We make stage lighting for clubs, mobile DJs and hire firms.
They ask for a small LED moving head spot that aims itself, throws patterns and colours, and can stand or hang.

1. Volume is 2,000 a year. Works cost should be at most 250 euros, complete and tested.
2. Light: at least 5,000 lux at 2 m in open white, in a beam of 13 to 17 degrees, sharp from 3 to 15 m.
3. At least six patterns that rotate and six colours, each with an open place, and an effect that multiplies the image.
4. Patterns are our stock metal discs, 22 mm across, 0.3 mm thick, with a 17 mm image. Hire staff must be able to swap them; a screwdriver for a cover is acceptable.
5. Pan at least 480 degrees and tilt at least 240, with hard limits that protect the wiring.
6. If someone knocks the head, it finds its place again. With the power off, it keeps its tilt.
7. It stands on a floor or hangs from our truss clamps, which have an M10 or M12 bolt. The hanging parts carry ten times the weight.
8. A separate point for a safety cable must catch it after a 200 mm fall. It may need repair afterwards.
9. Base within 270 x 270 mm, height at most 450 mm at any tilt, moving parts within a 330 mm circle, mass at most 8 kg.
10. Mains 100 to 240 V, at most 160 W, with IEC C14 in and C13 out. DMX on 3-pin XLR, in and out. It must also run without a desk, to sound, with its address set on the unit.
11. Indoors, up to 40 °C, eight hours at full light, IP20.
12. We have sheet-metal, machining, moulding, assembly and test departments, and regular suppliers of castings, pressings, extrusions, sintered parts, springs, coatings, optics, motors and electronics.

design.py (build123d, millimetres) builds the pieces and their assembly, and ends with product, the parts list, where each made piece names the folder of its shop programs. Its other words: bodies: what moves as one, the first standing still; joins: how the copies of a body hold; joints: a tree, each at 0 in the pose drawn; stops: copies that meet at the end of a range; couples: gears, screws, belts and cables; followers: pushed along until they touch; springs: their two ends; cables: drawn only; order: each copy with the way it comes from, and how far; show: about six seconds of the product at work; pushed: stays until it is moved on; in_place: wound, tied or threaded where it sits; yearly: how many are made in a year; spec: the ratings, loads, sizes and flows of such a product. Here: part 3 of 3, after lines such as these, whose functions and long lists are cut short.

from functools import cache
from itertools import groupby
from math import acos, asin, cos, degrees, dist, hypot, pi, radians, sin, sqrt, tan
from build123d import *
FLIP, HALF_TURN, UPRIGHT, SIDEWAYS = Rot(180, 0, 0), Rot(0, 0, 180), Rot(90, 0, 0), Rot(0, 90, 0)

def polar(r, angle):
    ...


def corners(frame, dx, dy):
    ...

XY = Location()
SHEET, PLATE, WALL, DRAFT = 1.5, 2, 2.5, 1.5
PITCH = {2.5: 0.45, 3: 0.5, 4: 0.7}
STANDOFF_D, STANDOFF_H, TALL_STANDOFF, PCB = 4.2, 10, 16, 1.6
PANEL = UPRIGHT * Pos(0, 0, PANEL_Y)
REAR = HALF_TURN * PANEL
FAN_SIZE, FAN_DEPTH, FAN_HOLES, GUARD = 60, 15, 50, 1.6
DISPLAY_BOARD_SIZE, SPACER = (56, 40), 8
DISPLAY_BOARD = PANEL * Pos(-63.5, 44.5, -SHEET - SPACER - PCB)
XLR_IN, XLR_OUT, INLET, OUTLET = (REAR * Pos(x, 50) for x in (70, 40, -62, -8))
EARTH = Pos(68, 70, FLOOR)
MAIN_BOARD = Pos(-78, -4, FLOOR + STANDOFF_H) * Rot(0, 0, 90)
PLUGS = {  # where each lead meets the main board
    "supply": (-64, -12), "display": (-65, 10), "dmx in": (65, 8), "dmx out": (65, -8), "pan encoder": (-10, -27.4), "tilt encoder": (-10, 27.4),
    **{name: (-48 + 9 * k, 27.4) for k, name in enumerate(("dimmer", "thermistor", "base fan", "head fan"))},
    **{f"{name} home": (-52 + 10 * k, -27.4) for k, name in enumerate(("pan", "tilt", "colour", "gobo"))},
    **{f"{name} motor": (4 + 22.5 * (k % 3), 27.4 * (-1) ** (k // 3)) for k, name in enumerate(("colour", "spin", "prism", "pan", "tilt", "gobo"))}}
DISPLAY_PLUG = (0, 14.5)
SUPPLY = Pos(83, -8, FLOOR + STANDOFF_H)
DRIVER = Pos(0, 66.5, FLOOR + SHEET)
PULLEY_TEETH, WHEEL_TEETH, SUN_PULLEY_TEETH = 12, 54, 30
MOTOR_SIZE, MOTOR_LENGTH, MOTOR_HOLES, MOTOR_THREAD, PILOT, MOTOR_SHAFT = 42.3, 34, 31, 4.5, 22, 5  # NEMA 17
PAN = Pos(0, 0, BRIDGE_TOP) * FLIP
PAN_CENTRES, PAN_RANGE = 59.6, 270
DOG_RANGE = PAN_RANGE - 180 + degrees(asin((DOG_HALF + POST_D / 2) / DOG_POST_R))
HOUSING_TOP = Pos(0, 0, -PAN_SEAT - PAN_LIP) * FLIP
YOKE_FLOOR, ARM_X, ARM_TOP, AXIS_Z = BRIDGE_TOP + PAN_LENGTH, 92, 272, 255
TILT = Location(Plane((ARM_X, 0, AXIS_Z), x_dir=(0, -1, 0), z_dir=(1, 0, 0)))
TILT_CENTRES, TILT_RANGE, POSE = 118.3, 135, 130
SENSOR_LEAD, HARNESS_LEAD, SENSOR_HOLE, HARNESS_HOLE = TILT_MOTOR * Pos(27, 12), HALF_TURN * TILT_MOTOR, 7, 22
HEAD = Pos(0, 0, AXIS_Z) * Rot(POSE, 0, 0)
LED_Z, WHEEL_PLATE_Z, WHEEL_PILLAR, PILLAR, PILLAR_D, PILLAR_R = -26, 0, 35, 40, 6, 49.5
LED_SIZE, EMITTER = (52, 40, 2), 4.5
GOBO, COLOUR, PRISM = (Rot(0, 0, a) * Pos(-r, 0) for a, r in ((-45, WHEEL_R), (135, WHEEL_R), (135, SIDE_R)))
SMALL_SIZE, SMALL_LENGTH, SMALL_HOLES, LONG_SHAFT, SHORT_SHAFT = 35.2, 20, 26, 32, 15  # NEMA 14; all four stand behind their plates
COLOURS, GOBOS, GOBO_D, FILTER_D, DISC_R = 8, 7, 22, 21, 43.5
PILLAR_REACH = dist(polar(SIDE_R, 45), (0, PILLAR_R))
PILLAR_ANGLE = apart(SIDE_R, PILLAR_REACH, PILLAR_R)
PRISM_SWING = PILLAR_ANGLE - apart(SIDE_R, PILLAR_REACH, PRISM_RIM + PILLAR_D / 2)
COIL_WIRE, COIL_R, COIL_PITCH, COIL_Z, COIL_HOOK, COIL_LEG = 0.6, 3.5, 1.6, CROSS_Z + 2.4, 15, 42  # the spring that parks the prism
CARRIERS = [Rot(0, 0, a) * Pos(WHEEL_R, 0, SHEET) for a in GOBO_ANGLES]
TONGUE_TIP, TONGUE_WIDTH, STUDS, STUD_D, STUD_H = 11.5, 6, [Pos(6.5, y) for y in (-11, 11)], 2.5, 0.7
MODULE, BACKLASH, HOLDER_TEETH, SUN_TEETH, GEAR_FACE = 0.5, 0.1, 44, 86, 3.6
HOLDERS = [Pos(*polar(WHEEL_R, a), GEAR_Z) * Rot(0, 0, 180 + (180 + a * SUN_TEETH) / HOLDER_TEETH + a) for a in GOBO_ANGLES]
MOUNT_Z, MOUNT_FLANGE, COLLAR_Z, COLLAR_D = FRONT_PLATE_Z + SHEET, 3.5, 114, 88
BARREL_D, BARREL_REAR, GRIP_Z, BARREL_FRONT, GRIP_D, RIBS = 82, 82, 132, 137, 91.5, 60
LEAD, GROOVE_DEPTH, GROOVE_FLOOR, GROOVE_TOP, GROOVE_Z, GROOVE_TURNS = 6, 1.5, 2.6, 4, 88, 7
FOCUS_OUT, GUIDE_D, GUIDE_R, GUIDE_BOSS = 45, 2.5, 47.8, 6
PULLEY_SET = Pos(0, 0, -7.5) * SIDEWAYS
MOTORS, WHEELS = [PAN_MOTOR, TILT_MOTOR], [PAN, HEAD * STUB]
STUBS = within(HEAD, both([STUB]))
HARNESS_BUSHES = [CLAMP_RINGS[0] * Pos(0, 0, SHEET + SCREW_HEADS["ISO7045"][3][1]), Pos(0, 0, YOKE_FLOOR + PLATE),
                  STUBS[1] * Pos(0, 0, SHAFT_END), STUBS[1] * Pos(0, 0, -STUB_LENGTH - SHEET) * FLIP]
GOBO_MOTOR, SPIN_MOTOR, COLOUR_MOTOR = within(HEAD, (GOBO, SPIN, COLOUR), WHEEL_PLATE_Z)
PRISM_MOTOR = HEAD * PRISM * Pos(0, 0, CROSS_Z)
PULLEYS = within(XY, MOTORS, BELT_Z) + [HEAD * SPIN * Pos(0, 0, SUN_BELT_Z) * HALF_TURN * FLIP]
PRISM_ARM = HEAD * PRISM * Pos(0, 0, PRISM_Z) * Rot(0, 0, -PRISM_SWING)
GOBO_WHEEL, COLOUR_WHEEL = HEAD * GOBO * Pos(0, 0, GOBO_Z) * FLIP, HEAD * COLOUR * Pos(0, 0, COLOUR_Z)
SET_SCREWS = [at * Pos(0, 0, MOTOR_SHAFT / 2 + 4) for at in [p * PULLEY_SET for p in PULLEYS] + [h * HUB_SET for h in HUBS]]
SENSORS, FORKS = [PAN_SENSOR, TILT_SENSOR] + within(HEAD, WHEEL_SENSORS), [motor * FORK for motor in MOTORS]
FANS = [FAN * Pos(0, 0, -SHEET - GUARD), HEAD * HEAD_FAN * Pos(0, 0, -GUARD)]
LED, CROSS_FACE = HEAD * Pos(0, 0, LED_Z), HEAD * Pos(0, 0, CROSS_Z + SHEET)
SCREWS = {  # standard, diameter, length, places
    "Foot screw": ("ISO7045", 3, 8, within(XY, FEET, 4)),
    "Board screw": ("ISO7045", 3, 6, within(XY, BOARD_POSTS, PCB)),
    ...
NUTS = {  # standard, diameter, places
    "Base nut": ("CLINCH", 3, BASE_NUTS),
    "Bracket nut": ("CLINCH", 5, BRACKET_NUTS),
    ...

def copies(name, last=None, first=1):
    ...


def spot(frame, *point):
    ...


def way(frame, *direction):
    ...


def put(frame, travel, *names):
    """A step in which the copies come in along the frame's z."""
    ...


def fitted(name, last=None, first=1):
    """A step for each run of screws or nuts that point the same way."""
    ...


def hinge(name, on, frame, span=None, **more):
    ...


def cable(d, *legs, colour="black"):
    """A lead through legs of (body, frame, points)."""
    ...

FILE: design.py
def plug(name, dx=0, way_round=1):
    x, y = PLUGS[name]
    return "base", MAIN_BOARD, [(x + dx, y, z) for z in (PCB, 14, 24)[::way_round]]

def harness(k, to_head=True):
    """The k-th place in the bundle that runs up the pan shaft and through the left tilt stub."""
    a, b = polar(4, 30 * k) if k < 12 else polar(2 * (k < 18), 60 * k)
    shift = Pos(a, b, a)
    legs = [("base", shift, [(-48, 45, 42), (-22, 45, 24), (-4, 31, 18)]), ("base", Pos(a, b), [(0, 7, 17), (0, 0, 25), (0, 0, 38)]), ("pan", Pos(a, b), [(0, 0, 98), (0, 0, 109), (0, 0, 117)])]
    if to_head:
        legs += [("pan", shift, [(-14, 0, 123), (-40, 0, 124), (-84, 0, 136), (-97, 0, 137), (-108, 0, 155), (-114, 0, 235), (-115, 0, 250)]),
                 ("pan", Pos(0, b, AXIS_Z + a), [(-108, 0, 0), (-100, 0, 0)]), ("tilt", Pos(0, b, AXIS_Z + a), [(-78, 0, 0), (-66, 0, 0)]),
                 ("tilt", HEAD * Pos(a, b), [(-55, -4, -8), (-52, -12, -17)])]
    return legs


def plugged_in(k):
    """The steps that build the k-th gobo holder and slide it under its finger."""
    at, gobo = GOBO_WHEEL * CARRIERS[k - 1], [f"Gobo-{k - 1}", f"Gobo ring-{k - 1}"] * (k > 1)
    steps = [{"put": [f"Gobo carrier-{k}"]}, put(at, 10, f"Gobo holder-{k}"), put(at * FLIP, 5, f"Holder ring-{k}"), *[put(at, 8, name) for name in gobo]]
    return [{"group": f"gobo {k}", "steps": steps}, {"put": [f"@gobo {k}"], "path": [way(at, STUD_H + 0.1, 0, STUD_H + 0.1), way(at, 36, 0, 0)]}]


def made(folder, material, finish, **more):
    return {"folder": folder, "material": material, "finish": finish, **more}


def bought(name, material, finish, grams, **more):
    return {"bought": name, "material": material, "finish": finish, "grams": grams, **more}


def threads(places, depth):
    return [{"male": False, "d": 3, "pitch": PITCH[3], "from": spot(at), "to": spot(at, 0, 0, -depth)} for at in places]


def male_thread(d, pitch, length):
    return [{"male": True, "d": d, "pitch": pitch, "from": [0, 0, 0], "to": [0, 0, -length]}]


def bought_screw(standard, d, length):
    if standard == "flanged":
        return bought(f"button screw with flange, M{d} x {length}, with dry locking patch", "steel", "blackened steel", 0.7, threads=male_thread(d, PITCH[d], length))
    return {"bought": f"{standard} M{d}x{length}", "finish": "blackened steel"}


def stepper_threads(spacing):
    return threads(corners(XY, spacing, spacing), MOTOR_THREAD)


STEEL, FRAME_STEEL, ALU_SHEET, ALU_BAR, CASE = "steel DC01", "mild steel S235", "aluminium 5052-H32", "aluminium 6061-T6", "ABS V0"
SHAFT_STEEL, BLACK, PAINT, ANODISED = "free-cutting steel 11SMnPb30", "#2b2a2e plastic", "#2b2a2e paint", "black anodise"
STEPPER, SMALL_STEPPER, FAN_UNIT = "stepper motor NEMA 17 x 34, 1.2 A, 0.3 Nm, with 4-pole socket of 2 mm pitch", "stepper motor NEMA 14 x 20, 0.4 A, 0.05 Nm, with 4-pole socket of 1.5 mm pitch", "fan 60 x 15, 24 V 1.5 W"
HEAD_BACK, RATIO = HEAD * FLIP, PULLEY_TEETH / WHEEL_TEETH
TILT_SPAN = [-TILT_RANGE - POSE, TILT_RANGE - POSE]
SPRING_STEEL, HOLDER_COUNT, TOP_HOLDER = "stainless spring steel 301", len(HOLDERS), 6  # the wheel brings each holder to the top for a change
COILS = (-2, 2)  # each stepper has a twisted pair for each of its two coils
FOCUS_SPAN = [-360 * (GRIP_Z - COLLAR_Z) / LEAD, FOCUS_OUT]

product = {
    "name": "LED moving head spot, 50 W",
    "yearly": 2000,
    "pieces": {
        "Base frame": made("base_frame", STEEL, PAINT),
        "Hanging bracket": made("hanging_bracket", FRAME_STEEL, PAINT),
        "Base shell": made("base_shell", CASE, BLACK),
        "Bezel": made("bezel", CASE, BLACK),
        "Main board": made("main_board", "FR4", "green plastic"),
        "Display board": made("display_board", "FR4", "green plastic"),
        "Pan bridge": made("pan_bridge", FRAME_STEEL, PAINT),
        "Pan housing": made("pan_housing", ALU_BAR, ANODISED),
        "Bearing spacer": made("bearing_spacer", ALU_BAR, "aluminium"),
        "Inner spacer": made("inner_spacer", ALU_BAR, "aluminium"),
        "Pan shaft": made("pan_shaft", SHAFT_STEEL, "blackened steel"),
        "Stop dog": made("stop_dog", STEEL, "zinc steel"),
        "Belt wheel": made("belt_wheel", "PA6-GF30", "grey plastic"),
        "Clamp ring": made("clamp_ring", STEEL, "zinc steel"),
        "Encoder disc": made("encoder_disc", "stainless steel 304", "stainless steel"),
        "Yoke frame": made("yoke_frame", FRAME_STEEL, PAINT),
        "Yoke shell": made("yoke_shell", CASE, BLACK),
        "Tilt housing": made("tilt_housing", ALU_BAR, ANODISED),
        "Tilt stub": made("tilt_stub", SHAFT_STEEL, "blackened steel"),
        "Chassis": made("chassis", STEEL, PAINT),
        "Wheel plate": made("wheel_plate", ALU_SHEET, PAINT),
        "Cross plate": made("cross_plate", ALU_SHEET, PAINT),  # this and the front plate are light, for the head's balance
        "Front plate": made("front_plate", ALU_SHEET, PAINT),
        "Head cover": made("head_cover", "PC-ABS V0", BLACK),
        "Heat sink": made("heat_sink", "aluminium 6063-T6", "aluminium"),
        "Condenser holder": made("condenser_holder", ALU_BAR, ANODISED),
        "Lens cell": made("lens_cell", ALU_BAR, ANODISED),
        "Counterweight": made("counterweight", FRAME_STEEL, "zinc steel"),
        "Hub": made("hub", ALU_BAR, "aluminium"),
        "Colour wheel": made("colour_wheel", ALU_SHEET, ANODISED),
        "Gobo wheel": made("gobo_wheel", ALU_SHEET, ANODISED),
        "Spring pad": made("spring_pad", ALU_SHEET, ANODISED),
        "Finger spring": made("finger_spring", SPRING_STEEL, "stainless steel", flexible=True),
        "Gobo carrier": made("gobo_carrier", "sintered steel", "blackened steel"),
        "Gobo holder": made("gobo_holder", "PPS-GF40", "#6b4a2b plastic"),  # the bearing grade of it, with PTFE, which runs dry on steel
        "Holder ring": made("holder_ring", SPRING_STEEL, "stainless steel", flexible=True),
        "Gobo ring": made("gobo_ring", SPRING_STEEL, "stainless steel", flexible=True),
        "Sun gear": made("sun_gear", "PA6-GF30", "grey plastic"),
        "Prism arm": made("prism_arm", ALU_SHEET, ANODISED),
        "Prism spring": made("prism_spring", SPRING_STEEL, "stainless steel", flexible=True),  # 10 N mm when parked
        "Lens mount": made("lens_mount", "PC-ABS V0", "black plastic"),
        "Lens barrel": made("lens_barrel", "PC-ABS V0", "black plastic"),
        "Lens spacer": made("lens_spacer", ALU_BAR, ANODISED),
        "Lens ring": made("lens_ring", SPRING_STEEL, "stainless steel", flexible=True),
        "Foot": bought("rubber foot 20 x 10 for an M3 screw", "rubber", "black rubber", 4),
        "Standoff": {"bought": "STANDOFF M3x10"},
        "Tall standoff": {"bought": "STANDOFF M3x16"},
        "Safety eye": bought("eye bolt DIN 580 M6, 75 kg", "steel", "zinc steel", 26, threads=male_thread(6, 1, 13)),
        "Eye washer": bought("large washer 6.4 x 18 x 1.6", "steel", "zinc steel", 2.8),
        "Circlip": bought("circlip DIN 471, for a shaft of 25", "spring steel", "blackened steel", 1.9, flexible=True),
        "Earth stud": {"bought": "STUD M4x12"},
        "Earth lug": bought("serrated ring terminal M4", "copper", "tin", 0.5),
        "Earth nut": {"bought": "ISO4032 M4"},
        "Power supply": bought("open-frame power supply 2 x 4 inch, 100-240 V AC to 24 V 120 W", "FR4", "dark grey plastic", 190),
        "LED driver": bought("constant-current LED driver 24 V in, 4 A 50 W out, PWM dimming", "PBT-GF30 V0", "black plastic", 60),
        "Display": bought("LED display, 4 digits of 7 segments, red", "PC", "#443f40 plastic", 5),
        "Key": bought("tactile switch 6 x 6 x 11", "PA6", "black plastic", 0.4),
        "Microphone": bought("electret microphone 6 x 5, with pins", "aluminium", "aluminium", 0.4),
        "Display spacer": bought("hexagon spacer M3 x 8", "brass", "brass", 1, threads=threads([Pos(0, 0, SPACER)], SPACER)),
        "Fan": bought(FAN_UNIT, "PBT-GF30 V0", "black plastic", 25),
        "Impeller": bought(FAN_UNIT, "PBT-GF30 V0", "black plastic", 12),
        "Fan guard": bought("wire fan guard 60", "steel", "chrome", 7),
        "Washer": {"bought": "ISO7089 M5"},
        "DMX input": bought("XLR panel connector, 3 pins, male", "PA6-GF30", "black plastic", 14),
        "DMX output": bought("XLR panel connector, 3 pins, female", "PA6-GF30", "black plastic", 16),
        "Mains inlet": bought("IEC C14 inlet 250 V with fuse 5 x 20 T2A", "PA6-GF30 V0", "black plastic", 16),
        "Mains outlet": bought("IEC C13 outlet 250 V", "PA6-GF30 V0", "black plastic", 14),
        **{f"{joint} bearing {part}": {"bought": f"BEARING {size}"} for joint, size in (("Pan", 6005), ("Tilt", 6805)) for part in ("inner", "outer")},
        "Stepper": bought(STEPPER, "steel", "dark grey paint", 215, threads=stepper_threads(MOTOR_HOLES)),
        "Rotor": bought(STEPPER, "steel", "steel", 8),
        "Small stepper": bought(f"{SMALL_STEPPER}, long shaft", "steel", "dark grey paint", 90, threads=stepper_threads(SMALL_HOLES)),
        "Small rotor": bought(f"{SMALL_STEPPER}, long shaft", "steel", "steel", 8),
        "Colour stepper": bought(SMALL_STEPPER, "steel", "dark grey paint", 90, threads=stepper_threads(SMALL_HOLES)),
        "Colour rotor": bought(SMALL_STEPPER, "steel", "steel", 5),
        "Sun bush": bought("sintered bronze bush 5 x 8 x 16", "sintered bronze", "bronze", 3.2),
        "Pulley": bought("timing pulley HTD 3M, 12 teeth, bore 5", "aluminium", "aluminium", 4, threads=threads([PULLEY_SET * Pos(0, 0, 6.5)], 4)),
        "Set screw": {"bought": "ISO4026 M3x4"},
        **{f"{name} belt": bought(f"timing belt HTD {length}-3M-6", "rubber", "black rubber", length / 60) for name, length in (("Pan", 225), ("Tilt", 339), ("Gobo", 180))},
        "Home sensor": bought("Hall sensor 5 V with flange and lead", "PA6", "black plastic", 2),
        "Encoder fork": bought("optical fork 5 V, two channels, with flange and lead", "PC", "black plastic", 2),
        "Magnet": {"bought": "MAGNET 4x3"},
        "Post sleeve": bought("spacer 7 x 4.3 x 4", "steel", "zinc steel", 0.8),
        "Buffer": bought("rubber sleeve 11 x 6.6 x 8, Shore 70 A", "rubber", "black rubber", 0.6),
        "Harness bush": bought("slit nylon cable bush, bore 12, for a 14 mm hole", "PA6", "white plastic", 0.9, flexible=True),
        "Grommet": bought("slit rubber grommet, bore 4.5, for a 7 mm hole in 2 mm sheet", "rubber", "black rubber", 0.3),
        "Harness grommet": bought("rubber grommet, bore 16, for a 22 mm hole in 2 mm sheet", "rubber", "black rubber", 2),
        "LED": bought("white LED 50 W, 4 A, 3500 lm, four dies in 4.5 x 4.5, on a copper board, with thermistor", "copper", "copper", 36),  # on thermal paste, which is not drawn
        "Condenser": bought("plano-convex condenser lens 25, focal length 22", "glass", "clear", 9),
        "Second condenser": bought("plano-convex condenser lens 25, focal length 30", "glass", "clear", 6),
        "Field lens": bought("plano-convex lens 25, focal length 50", "glass", "clear", 5),
        "Condenser ring": {"bought": "ORING 18.5x3", "material": "silicone"},
        "Colour filter": bought("dichroic filter 21 x 1.1, set of eight colours", "glass", "clear", 1),
        "Gobo": bought("etched gobo 22, set of seven", "stainless steel 304", "stainless steel", 0.7),
        "Prism": bought("three-facet prism 34", "glass", "clear", 9),
        **{name: bought(f"round spacer 6 x {length}, tapped M3", "aluminium", "aluminium", length / 16, threads=threads([Pos(0, 0, length)], length))
           for name, length in (("Wheel pillar", WHEEL_PILLAR), ("Pillar", PILLAR))},
        "Tilt felt": bought("self-adhesive felt ring 44 x 33 x 3", "felt", "black felt", 0.6),
        "Friction ring": bought("self-adhesive felt tape 12 x 1.5, cut to length", "felt", "black felt", 1.4),  # squeezed by a sixth, it takes about 0.4 Nm to turn the barrel
        "Rear lens": bought("cemented achromat 25, focal length 75", "glass", "clear", 12),
        "Cell ring": {"bought": "ORING 21x2", "material": "silicone"},
        "Lens": bought("cemented achromat 50, focal length 100", "glass", "clear", 80),
        "Lens cushion": {"bought": "ORING 46x2", "material": "silicone"},
        **{name: {"bought": f"{standard} M{d}"} for name, (standard, d, _) in NUTS.items()},
        **{name: bought_screw(*size) for name, (*size, _) in SCREWS.items()}},
    "bodies": {
        "base": [],
        "base fan": ["Impeller-1"],
        "pan motor": ["Rotor-1", "Pulley-1", "Set screw-1", "Encoder disc-1"],
        "dog": ["Stop dog-1"],
        "pan": ["Pan shaft-1", "Inner spacer-1", "Circlip-1", "Belt wheel-1", "Clamp ring-1", "Magnet-1", "Yoke frame-1", "Grommet-1", "Harness grommet-1", "Stepper-2", "Tilt belt-1",
                "Home sensor-2", "Encoder fork-2", *copies("Sensor screw", 4, 3), *copies("Sensor screw", 12, 11), *copies("Tall standoff", 4, 3), *copies("Pan bearing inner", 2),
                *copies("Wheel screw", 3), *copies("Yoke screw"), *copies("Yoke shell", 2), *copies("Yoke shell screw"), *copies("Centre screw"), *copies("Motor screw", 8, 5),
                *copies("Harness bush", 2), *copies("Yoke nut"), *copies("Post sleeve", 3), *copies("Post screw"), "Post nut-1", *copies("Buffer", 2),
                *copies("Tilt housing", 2), *copies("Tilt housing screw"), *copies("Tilt bearing outer", 2)],
        "tilt motor": ["Rotor-2", "Pulley-2", "Set screw-2", "Encoder disc-2"],
        "tilt": ["Chassis-1", "Belt wheel-2", "Clamp ring-2", "Magnet-2", "Heat sink-1", "Counterweight-1", "Fan-2", "Fan guard-2", "LED-1", "Condenser holder-1", "Condenser ring-1",
                 "Condenser-1", "Second condenser-1", "Field lens-1", *copies("Lens spacer", 2), "Wheel plate-1", "Gobo belt-1", "Washer-2", "Cross plate-1", "Lens cell-1", "Cell ring-1",
                 "Rear lens-1", "Prism spring-1", "Front plate-1", "Lens mount-1", "Friction ring-1", *copies("Tilt stub", 2), *copies("Tilt felt", 2), *copies("Tilt bearing inner", 2), *copies("Harness bush", 4, 3),
                 *copies("Wheel screw", 6, 4), *copies("Head cover", 2), *copies("Small stepper", 3), "Colour stepper-1", *copies("Wheel pillar", 4), *copies("Pillar", 4),
                 *copies("Home sensor", 4, 3), *copies("Sensor screw", 8, 5), *[c for kind in ("Chassis", "Wheel plate", "Cross plate", "Front plate") for c in copies(f"{kind} nut")],
                 *[c for kind in ("Stub", "Sink", "LED", "Cell", "Weight", "Head fan", "Small motor", "Pillar", "Mount", "Guide", "Chassis", "Cover") for c in copies(f"{kind} screw")]],
        "head fan": ["Impeller-2"],
        "gobo": ["Small rotor-1", "Hub-1", "Set screw-4", "Gobo wheel-1", "Magnet-3", "Finger spring-1", "Washer-1", *copies("Spring pad", 2), *copies("Spring screw"), *copies("Gobo carrier", HOLDER_COUNT)],
        "colour": ["Colour rotor-1", "Hub-2", "Set screw-5", "Colour wheel-1", "Magnet-4", *copies("Hub screw", 2), *copies("Colour filter", COLOURS)],
        "spin motor": ["Small rotor-2", "Pulley-3", "Set screw-3"],
        "sun": ["Sun gear-1", "Sun bush-1"],
        **{f"holder {k}": [f"Gobo holder-{k}", f"Holder ring-{k}", *[f"Gobo-{k - 1}", f"Gobo ring-{k - 1}"] * (k > 1)] for k in range(1, HOLDER_COUNT + 1)},
        "prism": ["Small rotor-3", "Hub-3", "Set screw-6", "Prism arm-1", "Prism-1", *copies("Hub screw", 4, 3)],
        "focus": ["Lens barrel-1", "Lens-1", "Lens cushion-1", "Lens ring-1"]},

    "joins": [
        # Nuts, standoffs and the stud are clinched into bare holes: the sheet flows into their undercuts
        *[[c, sheet, "press"] for sheet, hardware in {
            "Base frame-1": ["Earth stud-1", *copies("Base nut"), *copies("Standoff", 10)],
            "Pan bridge-1": copies("Bridge nut") + copies("Bracket nut") + copies("Tall standoff", 2), "Yoke frame-1": copies("Yoke nut") + copies("Tall standoff", 4, 3),
            **{f"{plate}-1": copies(f"{plate} nut") for plate in ("Chassis", "Wheel plate", "Cross plate", "Front plate")}}.items() for c in hardware],
        *[[c, "Display board-1", "solder"] for c in ["Display-1", "Microphone-1", *copies("Key", 4)]],
        # Pressed bearing seats lie against shoulders; they are drawn and programmed at nominal size, and the tool offset brings them to k5 and K7
        ["Pan bearing outer-2", "Pan housing-1", "press"], ["Pan bearing inner-2", "Pan shaft-1", "press"], ["Circlip-1", "Pan shaft-1", "snap"],
        *[join for k in (1, 2) for join in (
            [f"Tilt bearing outer-{k}", f"Tilt housing-{k}", "press"], [f"Tilt bearing inner-{k}", f"Tilt stub-{k}", "press"], [f"Tilt felt-{k}", f"Tilt stub-{k}", "glue"],
            [f"Magnet-{k}", f"Belt wheel-{k}", "glue"], [f"Encoder disc-{k}", f"Pulley-{k}", "glue"], [f"Buffer-{k}", f"Post sleeve-{k + 1}", "press"],
            [f"Harness bush-{k}", "Pan shaft-1", "press"], [f"Harness bush-{k + 2}", "Tilt stub-2", "press"])],
        ["Magnet-3", "Gobo wheel-1", "glue"], ["Magnet-4", "Colour wheel-1", "glue"], ["Prism-1", "Prism arm-1", "glue"], ["Friction ring-1", "Lens mount-1", "glue"],
        *[[c, "Colour wheel-1", "glue"] for c in copies("Colour filter", COLOURS)],  # with silicone, which bears the beam's heat
        *[[f"Gobo ring-{k}", f"Gobo holder-{k + 1}", "press"] for k in range(1, GOBOS + 1)],  # the open ring springs out against its seat
        *[[f"Holder ring-{k}", f"Gobo holder-{k}", "snap"] for k in range(1, HOLDER_COUNT + 1)],
        ["Sun bush-1", "Sun gear-1", "press"], ["Lens ring-1", "Lens barrel-1", "snap"], ["Grommet-1", "Yoke frame-1", "snap"], ["Harness grommet-1", "Yoke frame-1", "snap"]],

    "joints": [
        # A stepper holds by its current, and its encoder brings a knocked head back. Switched off, its detent (65 N mm at the head) and the tilt felts (150) hold the balanced head.
        hinge("pan motor", "base", MOTORS[0] * FLIP, [-PAN_RANGE / RATIO, PAN_RANGE / RATIO], holds_by=["Stepper-1", "Rotor-1"]),
        hinge("pan", "base", PAN * FLIP, [-PAN_RANGE, PAN_RANGE]),
        hinge("dog", "base", PAN * HOUSING_TOP, [-DOG_RANGE, DOG_RANGE]),
        hinge("tilt motor", "pan", MOTORS[1], [a / RATIO for a in TILT_SPAN], holds_by=["Stepper-2", "Rotor-2"]),
        hinge("tilt", "pan", TILT, TILT_SPAN),
        hinge("base fan", "base", FANS[0]),
        hinge("head fan", "tilt", FANS[1]),
        hinge("gobo", "tilt", GOBO_WHEEL, holds_by=["Small stepper-1", "Small rotor-1"]),
        hinge("colour", "tilt", COLOUR_WHEEL, holds_by=["Colour stepper-1", "Colour rotor-1"]),
        hinge("spin motor", "tilt", PULLEYS[2], holds_by=["Small stepper-2", "Small rotor-2"]),
        hinge("sun", "gobo", GOBO_WHEEL),
        *[hinge(f"holder {k}", "gobo", GOBO_WHEEL * at) for k, at in enumerate(HOLDERS, 1)],
        hinge("prism", "tilt", PRISM_ARM, [0, 2 * PRISM_SWING], holds_by=["Small stepper-3", "Small rotor-3"]),
        hinge("focus", "tilt", HEAD * Pos(0, 0, COLLAR_Z), FOCUS_SPAN, type="screw", pitch=LEAD, holds_by=["Friction ring-1", "Lens barrel-1"])],
    "stops": [
        {"joint": "pan", "at": PAN_RANGE, "between": ["Stop dog-1", "Stop screw-1"]},
        {"joint": "pan", "at": -PAN_RANGE, "between": ["Stop dog-1", "Stop screw-2"]},
        {"joint": "tilt", "at": TILT_SPAN[0], "between": ["Belt wheel-2", "Buffer-2"]},
        {"joint": "tilt", "at": TILT_SPAN[1], "between": ["Belt wheel-2", "Buffer-1"]},
        {"joint": "prism", "at": 0, "between": ["Prism arm-1", "Pillar-1"]},
        {"joint": "prism", "at": 2 * PRISM_SWING, "between": ["Prism arm-1", "Pillar-4"]},
        {"joint": "focus", "at": FOCUS_SPAN[0], "between": ["Lens barrel-1", "Lens mount-1"]},
        {"joint": "focus", "at": FOCUS_SPAN[1], "between": ["Lens barrel-1", "Guide screw-1"]}],
    "couples": [
        {"follows": "pan", "drive": "pan motor", "ratio": RATIO, "between": ["Belt wheel-1", "Pulley-1"], "belt": "Pan belt-1"},
        {"follows": "tilt", "drive": "tilt motor", "ratio": RATIO, "between": ["Belt wheel-2", "Pulley-2"], "belt": "Tilt belt-1"},
        {"follows": "sun", "drive": "spin motor", "between": ["Sun gear-1", "Pulley-3"], "belt": "Gobo belt-1"},
        *[{"follows": f"holder {k}", "drive": "sun", "ratio": -SUN_TEETH / HOLDER_TEETH, "between": [f"Gobo holder-{k}", "Sun gear-1"]} for k in range(1, HOLDER_COUNT + 1)]],
    "followers": [{"joint": "dog", "between": ["Stop dog-1", "Post screw-1"], "pushed": True}],
    "springs": [{"copy": "Prism spring-1", "from": ["tilt", spot(HEAD * PRISM, *polar(PILLAR_REACH, PILLAR_ANGLE - 5), COIL_Z)], "to": ["prism", spot(PRISM_ARM, COIL_HOOK, 0, 0)]}],
    "cables": [
        # The harness runs in a braided sleeve, which is not drawn, and plugs in at the board and at each motor, with 2 mm pitch for pan and tilt and 1.5 mm for the small motors
        # The outlet hangs on the inlet ahead of its fuse. Signal leads of several cores are drawn as one, without their plugs
        *[lead for x, colour in ((-7, "brown"), (7, "blue")) for lead in (
            cable(2.4, ("base", INLET, [(x, 0, -22), (x, 0, -28)]), ("base", SUPPLY, [(-8 - x, 52, 18), (-8 - x, 46, PCB)]), colour=colour),
            cable(2.4, ("base", INLET, [(x, 4, -22), (x, 4, -30 + x / 2)]), ("base", OUTLET, [(x, 0, -30 + x / 2), (x, 0, -22)]), colour=colour))],
        *[cable(2.4, ("base", socket, [(0, -8, -22), (0, -9, -30)]), ("base", EARTH, [(18, -5, 14), (11, 0, SHEET + 0.8)]), colour="green") for socket in (INLET, OUTLET)],
        *[lead for x, colour in ((-2, "red"), (2, "black")) for lead in (
            cable(2, ("base", SUPPLY, [(x - 8, -46, PCB), (x - 8, -47, 22), (x - 10, -45, 36)]), ("base", Pos(0, 0, x), [(38, -37, 55), (0, -35, 55), (-40, -42, 55)]), plug("supply", x, -1), colour=colour),
            cable(2, ("base", SUPPLY, [(x + 8, -46, PCB), (x + 8, -47, 22), (x + 7, -44, 35), (x, -20, 38), (x - 34, 50, 32)]), ("base", DRIVER, [(38, x, 12), (31, x, 12)]), colour=colour),
            cable(1.8, ("base", DRIVER, [(x, -15, 8), (x, -22, 8)]), *harness(9 + (x > 0))[1:], ("tilt", LED, [(-38, x - 10, 8), (-28, x - 10, 6), (-24, x - 10, LED_SIZE[2])]), colour=colour),
            cable(1.2, plug("base fan", x / 2), ("base", Pos(0, 0, x), [(-50, -55, 62), (-20, -35, 60), (26, -38, 60), (36, -66, 62)]), ("base", FANS[0], [(-27, 15 + x, -FAN_DEPTH)]), colour=colour),
            cable(1.2, plug("head fan", x / 2), *harness(7 + (x > 0)), ("tilt", HEAD, [(-52, -40, -20), (-52, -42, -32), (-45, -45, -52), (-43, -41, -62), (-38, x - 24, -63)]), ("tilt", FANS[1], [(-30, 14 - x, -5)]), colour=colour))],
        cable(2.5, plug("dimmer"), ("base", DRIVER, [(-55, -22, 26), (-38, 0, 12), (-31, 0, 12)])),
        cable(4, plug("display"), ("base", DISPLAY_BOARD * Pos(*DISPLAY_PLUG), [(0, 0, -14), (0, 0, 0)])),
        *[cable(3, plug(name), ("base", socket, [(0, 0, -28), (0, 0, -22)])) for name, socket in (("dmx in", XLR_IN), ("dmx out", XLR_OUT))],
        *[cable(1.8, plug("pan motor", x), ("base", MOTORS[0], [(-38, x - 12, -18), (-28, x, -28), (-MOTOR_SIZE / 2, x, -28)])) for x in COILS],
        cable(2, plug("pan home"), ("base", XY, [(-40, -68, 40), (-30, -72, 20), (0, -70, 15), (30, -56, 16)]), ("base", SENSORS[0], [(12, -20, 1), (12, -11, 1)])),
        cable(2, plug("pan encoder"), ("base", XY, [(-44, -66, 42)]), ("base", FORKS[0], [(22, 8, 1), (16, 4, 1)])),
        *[cable(1.8, plug("tilt motor", x), *harness(12 * (x > 0), False), ("pan", MOTORS[1], [(x, 15, -70), (x, 10, -42), (x, 10, -MOTOR_LENGTH)])) for x in COILS],
        *[cable(1.6, plug(f"tilt {name}"), *harness(k, False), ("pan", XY, [(16, -8, 122), (48, -27, 123)]), ("pan", SENSOR_LEAD, [(0, y, -8), (0, y, -2), (0, y, 4), (-1, 7 * y, 8)]), *legs)
          for k, name, y, legs in ((1, "home", -1, [("pan", SENSORS[1], [(40, -12, 3), (16, 0, 1)])]),
                                   (18, "encoder", 1, [("pan", MOTORS[1], [(0, 22, 9), (-28, 16, 14)]), ("pan", FORKS[1], [(19, -6, 1), (16, -3, 1)])]))],
        *[cable(1.8, plug(f"{name} motor", x), *harness(k + 12 * (x > 0)), ("tilt", HEAD * Pos(0, 0, x / 2), path), ("tilt", motor, [(x, -SMALL_SIZE / 2 - 5, -14), (x, -SMALL_SIZE / 2, -14)]))
          for x in COILS for k, name, motor, path in (
              (2, "gobo", GOBO_MOTOR, [(-45, -4, -17)]),
              (3, "colour", COLOUR_MOTOR * HALF_TURN, [(-36, -26, -15), (-8, -42, -14)]),
              (4, "spin", SPIN_MOTOR, [(-56, 10, -17), (-52, 36, -14), (-30, 52, -12), (0, 54, -12)]),
              (5, "prism", PRISM_MOTOR * HALF_TURN, [(-34, -42, -12), (-20, -56, -4), (-17, -56, 17), (4, -56, 22)]))],
        *[cable(1.6, plug(f"{name} home"), *harness(k), ("tilt", HEAD, path), ("tilt", sensor, [(21, 0, 1), (16, 0, 1)]))
          for k, name, sensor, path in ((6, "gobo", SENSORS[2], [(-54, -24, -4), (-53, -24, 28), (-54, -8, 34), (-56, 36, 34)]),
                                        (11, "colour", SENSORS[3], [(-30, -34, -12), (-5, -48, -10), (22, -56, -8), (47, -50, -4)]))],
        cable(1.6, plug("thermistor"), *harness(13), ("tilt", LED, [(-40, -18, 8), (-28, -17, 6), (-24, -17, LED_SIZE[2])]))],
    "spec": {
        "size": [261, None, 338], "grams": 6900, "volts": 230, "watts": 120, "ip": 20,
        # 250 N mm speeds it up (120) and twists the harness (100), and the tilt felts take 150 more; a motor that holds 300 N mm runs with 200
        "work": [{"drive": f"{axis} motor", "by": "motor", "out": axis, "travel": 2 * span, "newtons": load, "rated": 200} for axis, span, load in (("pan", PAN_RANGE, 250), ("tilt", TILT_RANGE, 400))]},
    "order": [
        {"put": ["Base frame-1"]},
        put(FLIP, 15, "Earth stud-1", *copies("Standoff", 10)), *fitted("Base nut"),
        put(FLIP, 15, *copies("Foot", 4)), *fitted("Foot screw"), put(REAR, 20, "Safety eye-1"), put(PANEL, 15, "Eye washer-1"), put(PANEL, 15, "Eye nut-1"),
        put(XY, 15, "Earth lug-1"), put(XY, 15, "Earth nut-1"), put(XY, 15, "Home sensor-1"), *fitted("Sensor screw", 2),
        {"group": "display", "steps": [
            {"put": ["Display board-1"]}, put(PANEL, 15, "Display-1", "Microphone-1", *copies("Key", 4), *copies("Display spacer", 4)), *fitted("Display screw", 4)]},
        put(REAR, 20, "@display"), *fitted("Display screw", 8, 5),
        put(REAR, 10, "Fan guard-1"), put(REAR, 10, "Fan-1", "Impeller-1"), *fitted("Fan screw"), put(REAR, 10, *copies("Fan nut")),
        {"group": "pan joint", "steps": [
            # The shaft is pressed in while a sleeve backs the upper inner ring from below; the lower bearing then slides on.
            {"put": ["Pan housing-1"]}, put(PAN, 60, "Pan bearing outer-2", "Pan bearing inner-2"), *fitted("Stop screw"), put(XY, 10, "Stop dog-1"), put(XY, 90, "Pan shaft-1"),
            put(PAN, 60, "Bearing spacer-1", "Inner spacer-1"), put(PAN, 30, "Pan bearing outer-1", "Pan bearing inner-1"), put(PAN, 20, "Circlip-1"),
            {"group": "bridge", "steps": [{"put": ["Pan bridge-1"]}, *fitted("Bridge nut"), *fitted("Bracket nut"), put(XY, 20, *copies("Tall standoff", 2))]},
            put(PAN, 40, "@bridge"), *fitted("Pan housing screw"),
            {"group": "pan wheel", "steps": [{"put": ["Belt wheel-1"]}, put(PAN, 15, "Magnet-1")]}, put(PAN, 40, "@pan wheel"), put(PAN, 8, "Clamp ring-1"), *fitted("Wheel screw", 3),
            put(PAN, 20, "Harness bush-1"), put(XY, 30, "Stepper-1", "Rotor-1"), *fitted("Motor screw", 4), put(PAN, 30, "Pulley-1"), put(SET_SCREWS[0], 8, "Set screw-1"),
            {"put": ["Pan belt-1"], "in_place": "wound"},  # each endless belt is slipped on slack, then tightened at its motor
            put(PAN, 10, "Encoder disc-1"), put(FORKS[0] * SIDEWAYS, 8, "Encoder fork-1"), *fitted("Sensor screw", 10, 9)]},
        put(XY, 90, "@pan joint"), *fitted("Bridge screw"), put(FLIP, 15, "Hanging bracket-1"), *fitted("Bracket screw"),
        put(XY, 80, "Main board-1", "Power supply-1", "LED driver-1"), *fitted("Board screw"), *fitted("Driver screw"), *fitted("Driver nut"),
        put(REAR, 30, "DMX input-1", "DMX output-1", "Mains inlet-1", "Mains outlet-1"), *fitted("Socket screw"), put(PANEL, 30, *copies("Socket nut")),
        {"group": "yoke", "steps": [
            {"put": ["Yoke frame-1"]}, *fitted("Yoke nut"), put(TILT * FLIP, 20, *copies("Tall standoff", 4, 3)), put(HARNESS_LEAD, 10, "Harness grommet-1"),
            put(TILT * FLIP, 30, "Stepper-2", "Rotor-2"), *fitted("Motor screw", 8, 5), put(FLIP, 10, "Post sleeve-1"), *fitted("Post screw", 1), put(XY, 10, "Post nut-1"),
            put(TILT, 25, "Pulley-2"), put(SET_SCREWS[1], 8, "Set screw-2"), put(TILT, 15, "Home sensor-2", "Grommet-1"), *fitted("Sensor screw", 4, 3)]},
        put(XY, 20, "@yoke"), *fitted("Yoke screw"), put(XY, 20, "Harness bush-2"),
        {"group": "head", "steps": [
            {"put": ["Chassis-1"]}, *fitted("Chassis nut"),
            *[step for k, at in enumerate(STUBS, 1) for step in (  # each tilt bearing is pressed on the bench: into its housing, then onto its stub
                {"group": f"tilt joint {k}", "steps": [
                    {"put": [f"Tilt housing-{k}"]}, put(at, 15, f"Tilt bearing outer-{k}", f"Tilt bearing inner-{k}"), {"group": f"tilt stub {k}", "steps": [{"put": [f"Tilt stub-{k}"]}, put(at, 35, f"Tilt felt-{k}")]}, put(at * FLIP, 30, f"@tilt stub {k}")]},
                put(at, 10, f"@tilt joint {k}"))],
            *fitted("Stub screw"), put(HARNESS_BUSHES[3], 20, "Harness bush-4"), put(HEAD_BACK, 25, "Heat sink-1"), *fitted("Sink screw"), put(HEAD, 90, "LED-1"),
            {"group": "condenser", "steps": [
                {"put": ["Condenser holder-1"]},
                *[put(HEAD_BACK, 40, name) for name in ("Field lens-1", "Lens spacer-2", "Second condenser-1", "Lens spacer-1", "Condenser-1", "Condenser ring-1")]]},
            put(HEAD, 90, "@condenser"), *fitted("LED screw"),
            put(HEAD_BACK, 20, "Counterweight-1"), *fitted("Weight screw"), put(HEAD_BACK, 20, "Fan-2", "Impeller-2"), put(HEAD_BACK, 10, "Fan guard-2"), *fitted("Head fan screw"),
            {"group": "optics", "steps": [
                {"put": ["Wheel plate-1"]}, *fitted("Wheel plate nut"), *[put(HEAD_BACK, 40, f"Small stepper-{k}", f"Small rotor-{k}") for k in (1, 2)],
                put(HEAD_BACK, 20, "Colour stepper-1", "Colour rotor-1"), *fitted("Small motor screw", 12), put(HEAD, 15, "Home sensor-4"), *fitted("Sensor screw", 8, 7),
                {"group": "colours", "steps": [
                    {"put": ["Colour wheel-1"]}, put(HEAD_BACK, 10, "Hub-2", "Magnet-4", *copies("Colour filter", COLOURS)), *fitted("Hub screw", 2)]},
                put(HEAD, 30, "@colours"), put(SET_SCREWS[4], 8, "Set screw-5"), put(HEAD, 40, "Pulley-3", "Washer-2"), put(SET_SCREWS[2], 8, "Set screw-3"),
                {"put": ["Gobo belt-1"], "in_place": "wound"},  # laid in before the gobo wheel, whose sun pulley then enters it
                {"group": "gobos", "steps": [
                    {"put": ["Gobo wheel-1"]}, put(HEAD, 15, "Hub-1", "Magnet-3"), *[put(HEAD_BACK, 10, name) for name in ("Spring pad-1", "Finger spring-1", "Spring pad-2")],
                    *fitted("Spring screw"), put(HEAD_BACK, 10, "Washer-1"),
                    {"group": "sun gear", "steps": [{"put": ["Sun gear-1"]}, put(HEAD_BACK, 20, "Sun bush-1")]}, put(HEAD_BACK, 15, "@sun gear"),
                    *[step for k in range(1, HOLDER_COUNT + 1) if k != TOP_HOLDER for step in plugged_in(k)]]},
                put(HEAD, 40, "@gobos"), put(SET_SCREWS[3], 8, "Set screw-4"), put(HEAD, 20, *copies("Wheel pillar", 4)), *fitted("Pillar screw", 4),
                {"group": "cross plate", "steps": [
                    {"put": ["Cross plate-1"]}, *fitted("Cross plate nut"), put(HEAD_BACK, 40, "Small stepper-3", "Small rotor-3"), *fitted("Small motor screw", 16, 13),
                    put(HEAD_BACK, 15, "Home sensor-3"), *fitted("Sensor screw", 6, 5), *[put(HEAD, 20, name) for name in ("Cell ring-1", "Rear lens-1", "Lens cell-1")], *fitted("Cell screw"),
                    put(HEAD, 20, *copies("Pillar", 4)), *fitted("Pillar screw", 8, 5)]},
                put(HEAD, 30, "@cross plate"), *fitted("Pillar screw", 12, 9), put(HEAD, 45, "Prism spring-1"),
                {"group": "prism arm", "steps": [{"put": ["Prism arm-1"]}, put(HEAD_BACK, 10, "Prism-1", "Hub-3"), *fitted("Hub screw", 4, 3)]},
                put(HEAD, 40, "@prism arm"), put(SET_SCREWS[5], 8, "Set screw-6"), put(HEAD, 20, "Front plate-1"), *fitted("Front plate nut"),
                {"group": "mount", "steps": [{"put": ["Lens mount-1"]}, put(HEAD, 20, "Friction ring-1")]}, put(HEAD, 20, "@mount"), *fitted("Mount screw"),
                {"group": "lens", "steps": [{"put": ["Lens barrel-1"]}, *[put(HEAD_BACK, 55, name) for name in ("Lens cushion-1", "Lens-1", "Lens ring-1")]]},
                put(HEAD, 55, "@lens"), *fitted("Guide screw")]},
            put(HEAD, 90, "@optics"), *fitted("Chassis screw"), put(HEAD * UPRIGHT, 80, "Head cover-2"), *fitted("Cover screw", 8, 5)]},
        put(XY, 160, "@head"), *fitted("Tilt housing screw"), put(TILT, 20, *copies("Post sleeve", 3, 2)), *fitted("Post screw", 3, 2), put(TILT, 20, *copies("Buffer", 2)),
        {"group": "tilt wheel", "steps": [{"put": ["Belt wheel-2"]}, put(TILT * FLIP, 20, "Magnet-2")]},
        put(TILT, 30, "@tilt wheel"), put(TILT, 8, "Clamp ring-2"), *fitted("Wheel screw", 6, 4), {"put": ["Tilt belt-1"], "in_place": "wound"},
        put(TILT, 10, "Encoder disc-2"), put(FORKS[1] * SIDEWAYS, 8, "Encoder fork-2"), *fitted("Sensor screw", 12, 11),
        # The harness is threaded, its bushes are pushed home and the light is tested with the head's top cover and all shells off.
        put(HARNESS_BUSHES[2], 20, "Harness bush-3"), *plugged_in(TOP_HOLDER), put(HEAD * Rot(-90, 0, 0), 80, "Head cover-1"), *fitted("Cover screw", 4),
        {"put": ["Yoke shell-1"], "path": [[0, -18, 0], [0, -8, -7], [0, -17, -5], [0, -120, 0]]}, put(REAR, 110, "Yoke shell-2"), *fitted("Yoke shell screw"), *fitted("Centre screw"),
        put(PANEL, 110, "Base shell-1"), put(REAR, 110, "Base shell-2"), *fitted("Shell screw"),
        # The rear bezel passes low over the safety eye and is then raised to its screws.
        put(PANEL, 20, "Bezel-1"), {"put": ["Bezel-2"], "path": [[0, 2, 0], [0, 0, -4], [0, 35, 0]]}, *fitted("Bezel screw")],
    "show": [
        {"light": True, "seconds": 0.4},
        {"move": {"tilt motor": -70 / RATIO, "pan motor": 50 / RATIO, "base fan": 720, "head fan": 720}, "seconds": 1.2},
        {"move": {"colour": 120, "gobo": 90, "spin motor": 720, "prism": PRISM_SWING, "focus": -360}, "seconds": 1.2},
        {"move": {"tilt motor": -200 / RATIO, "pan motor": -240 / RATIO}, "seconds": 1.8},
        {"move": {"tilt motor": -30 / RATIO, "pan motor": 0, "prism": 0, "focus": 0}, "seconds": 1.6}]}
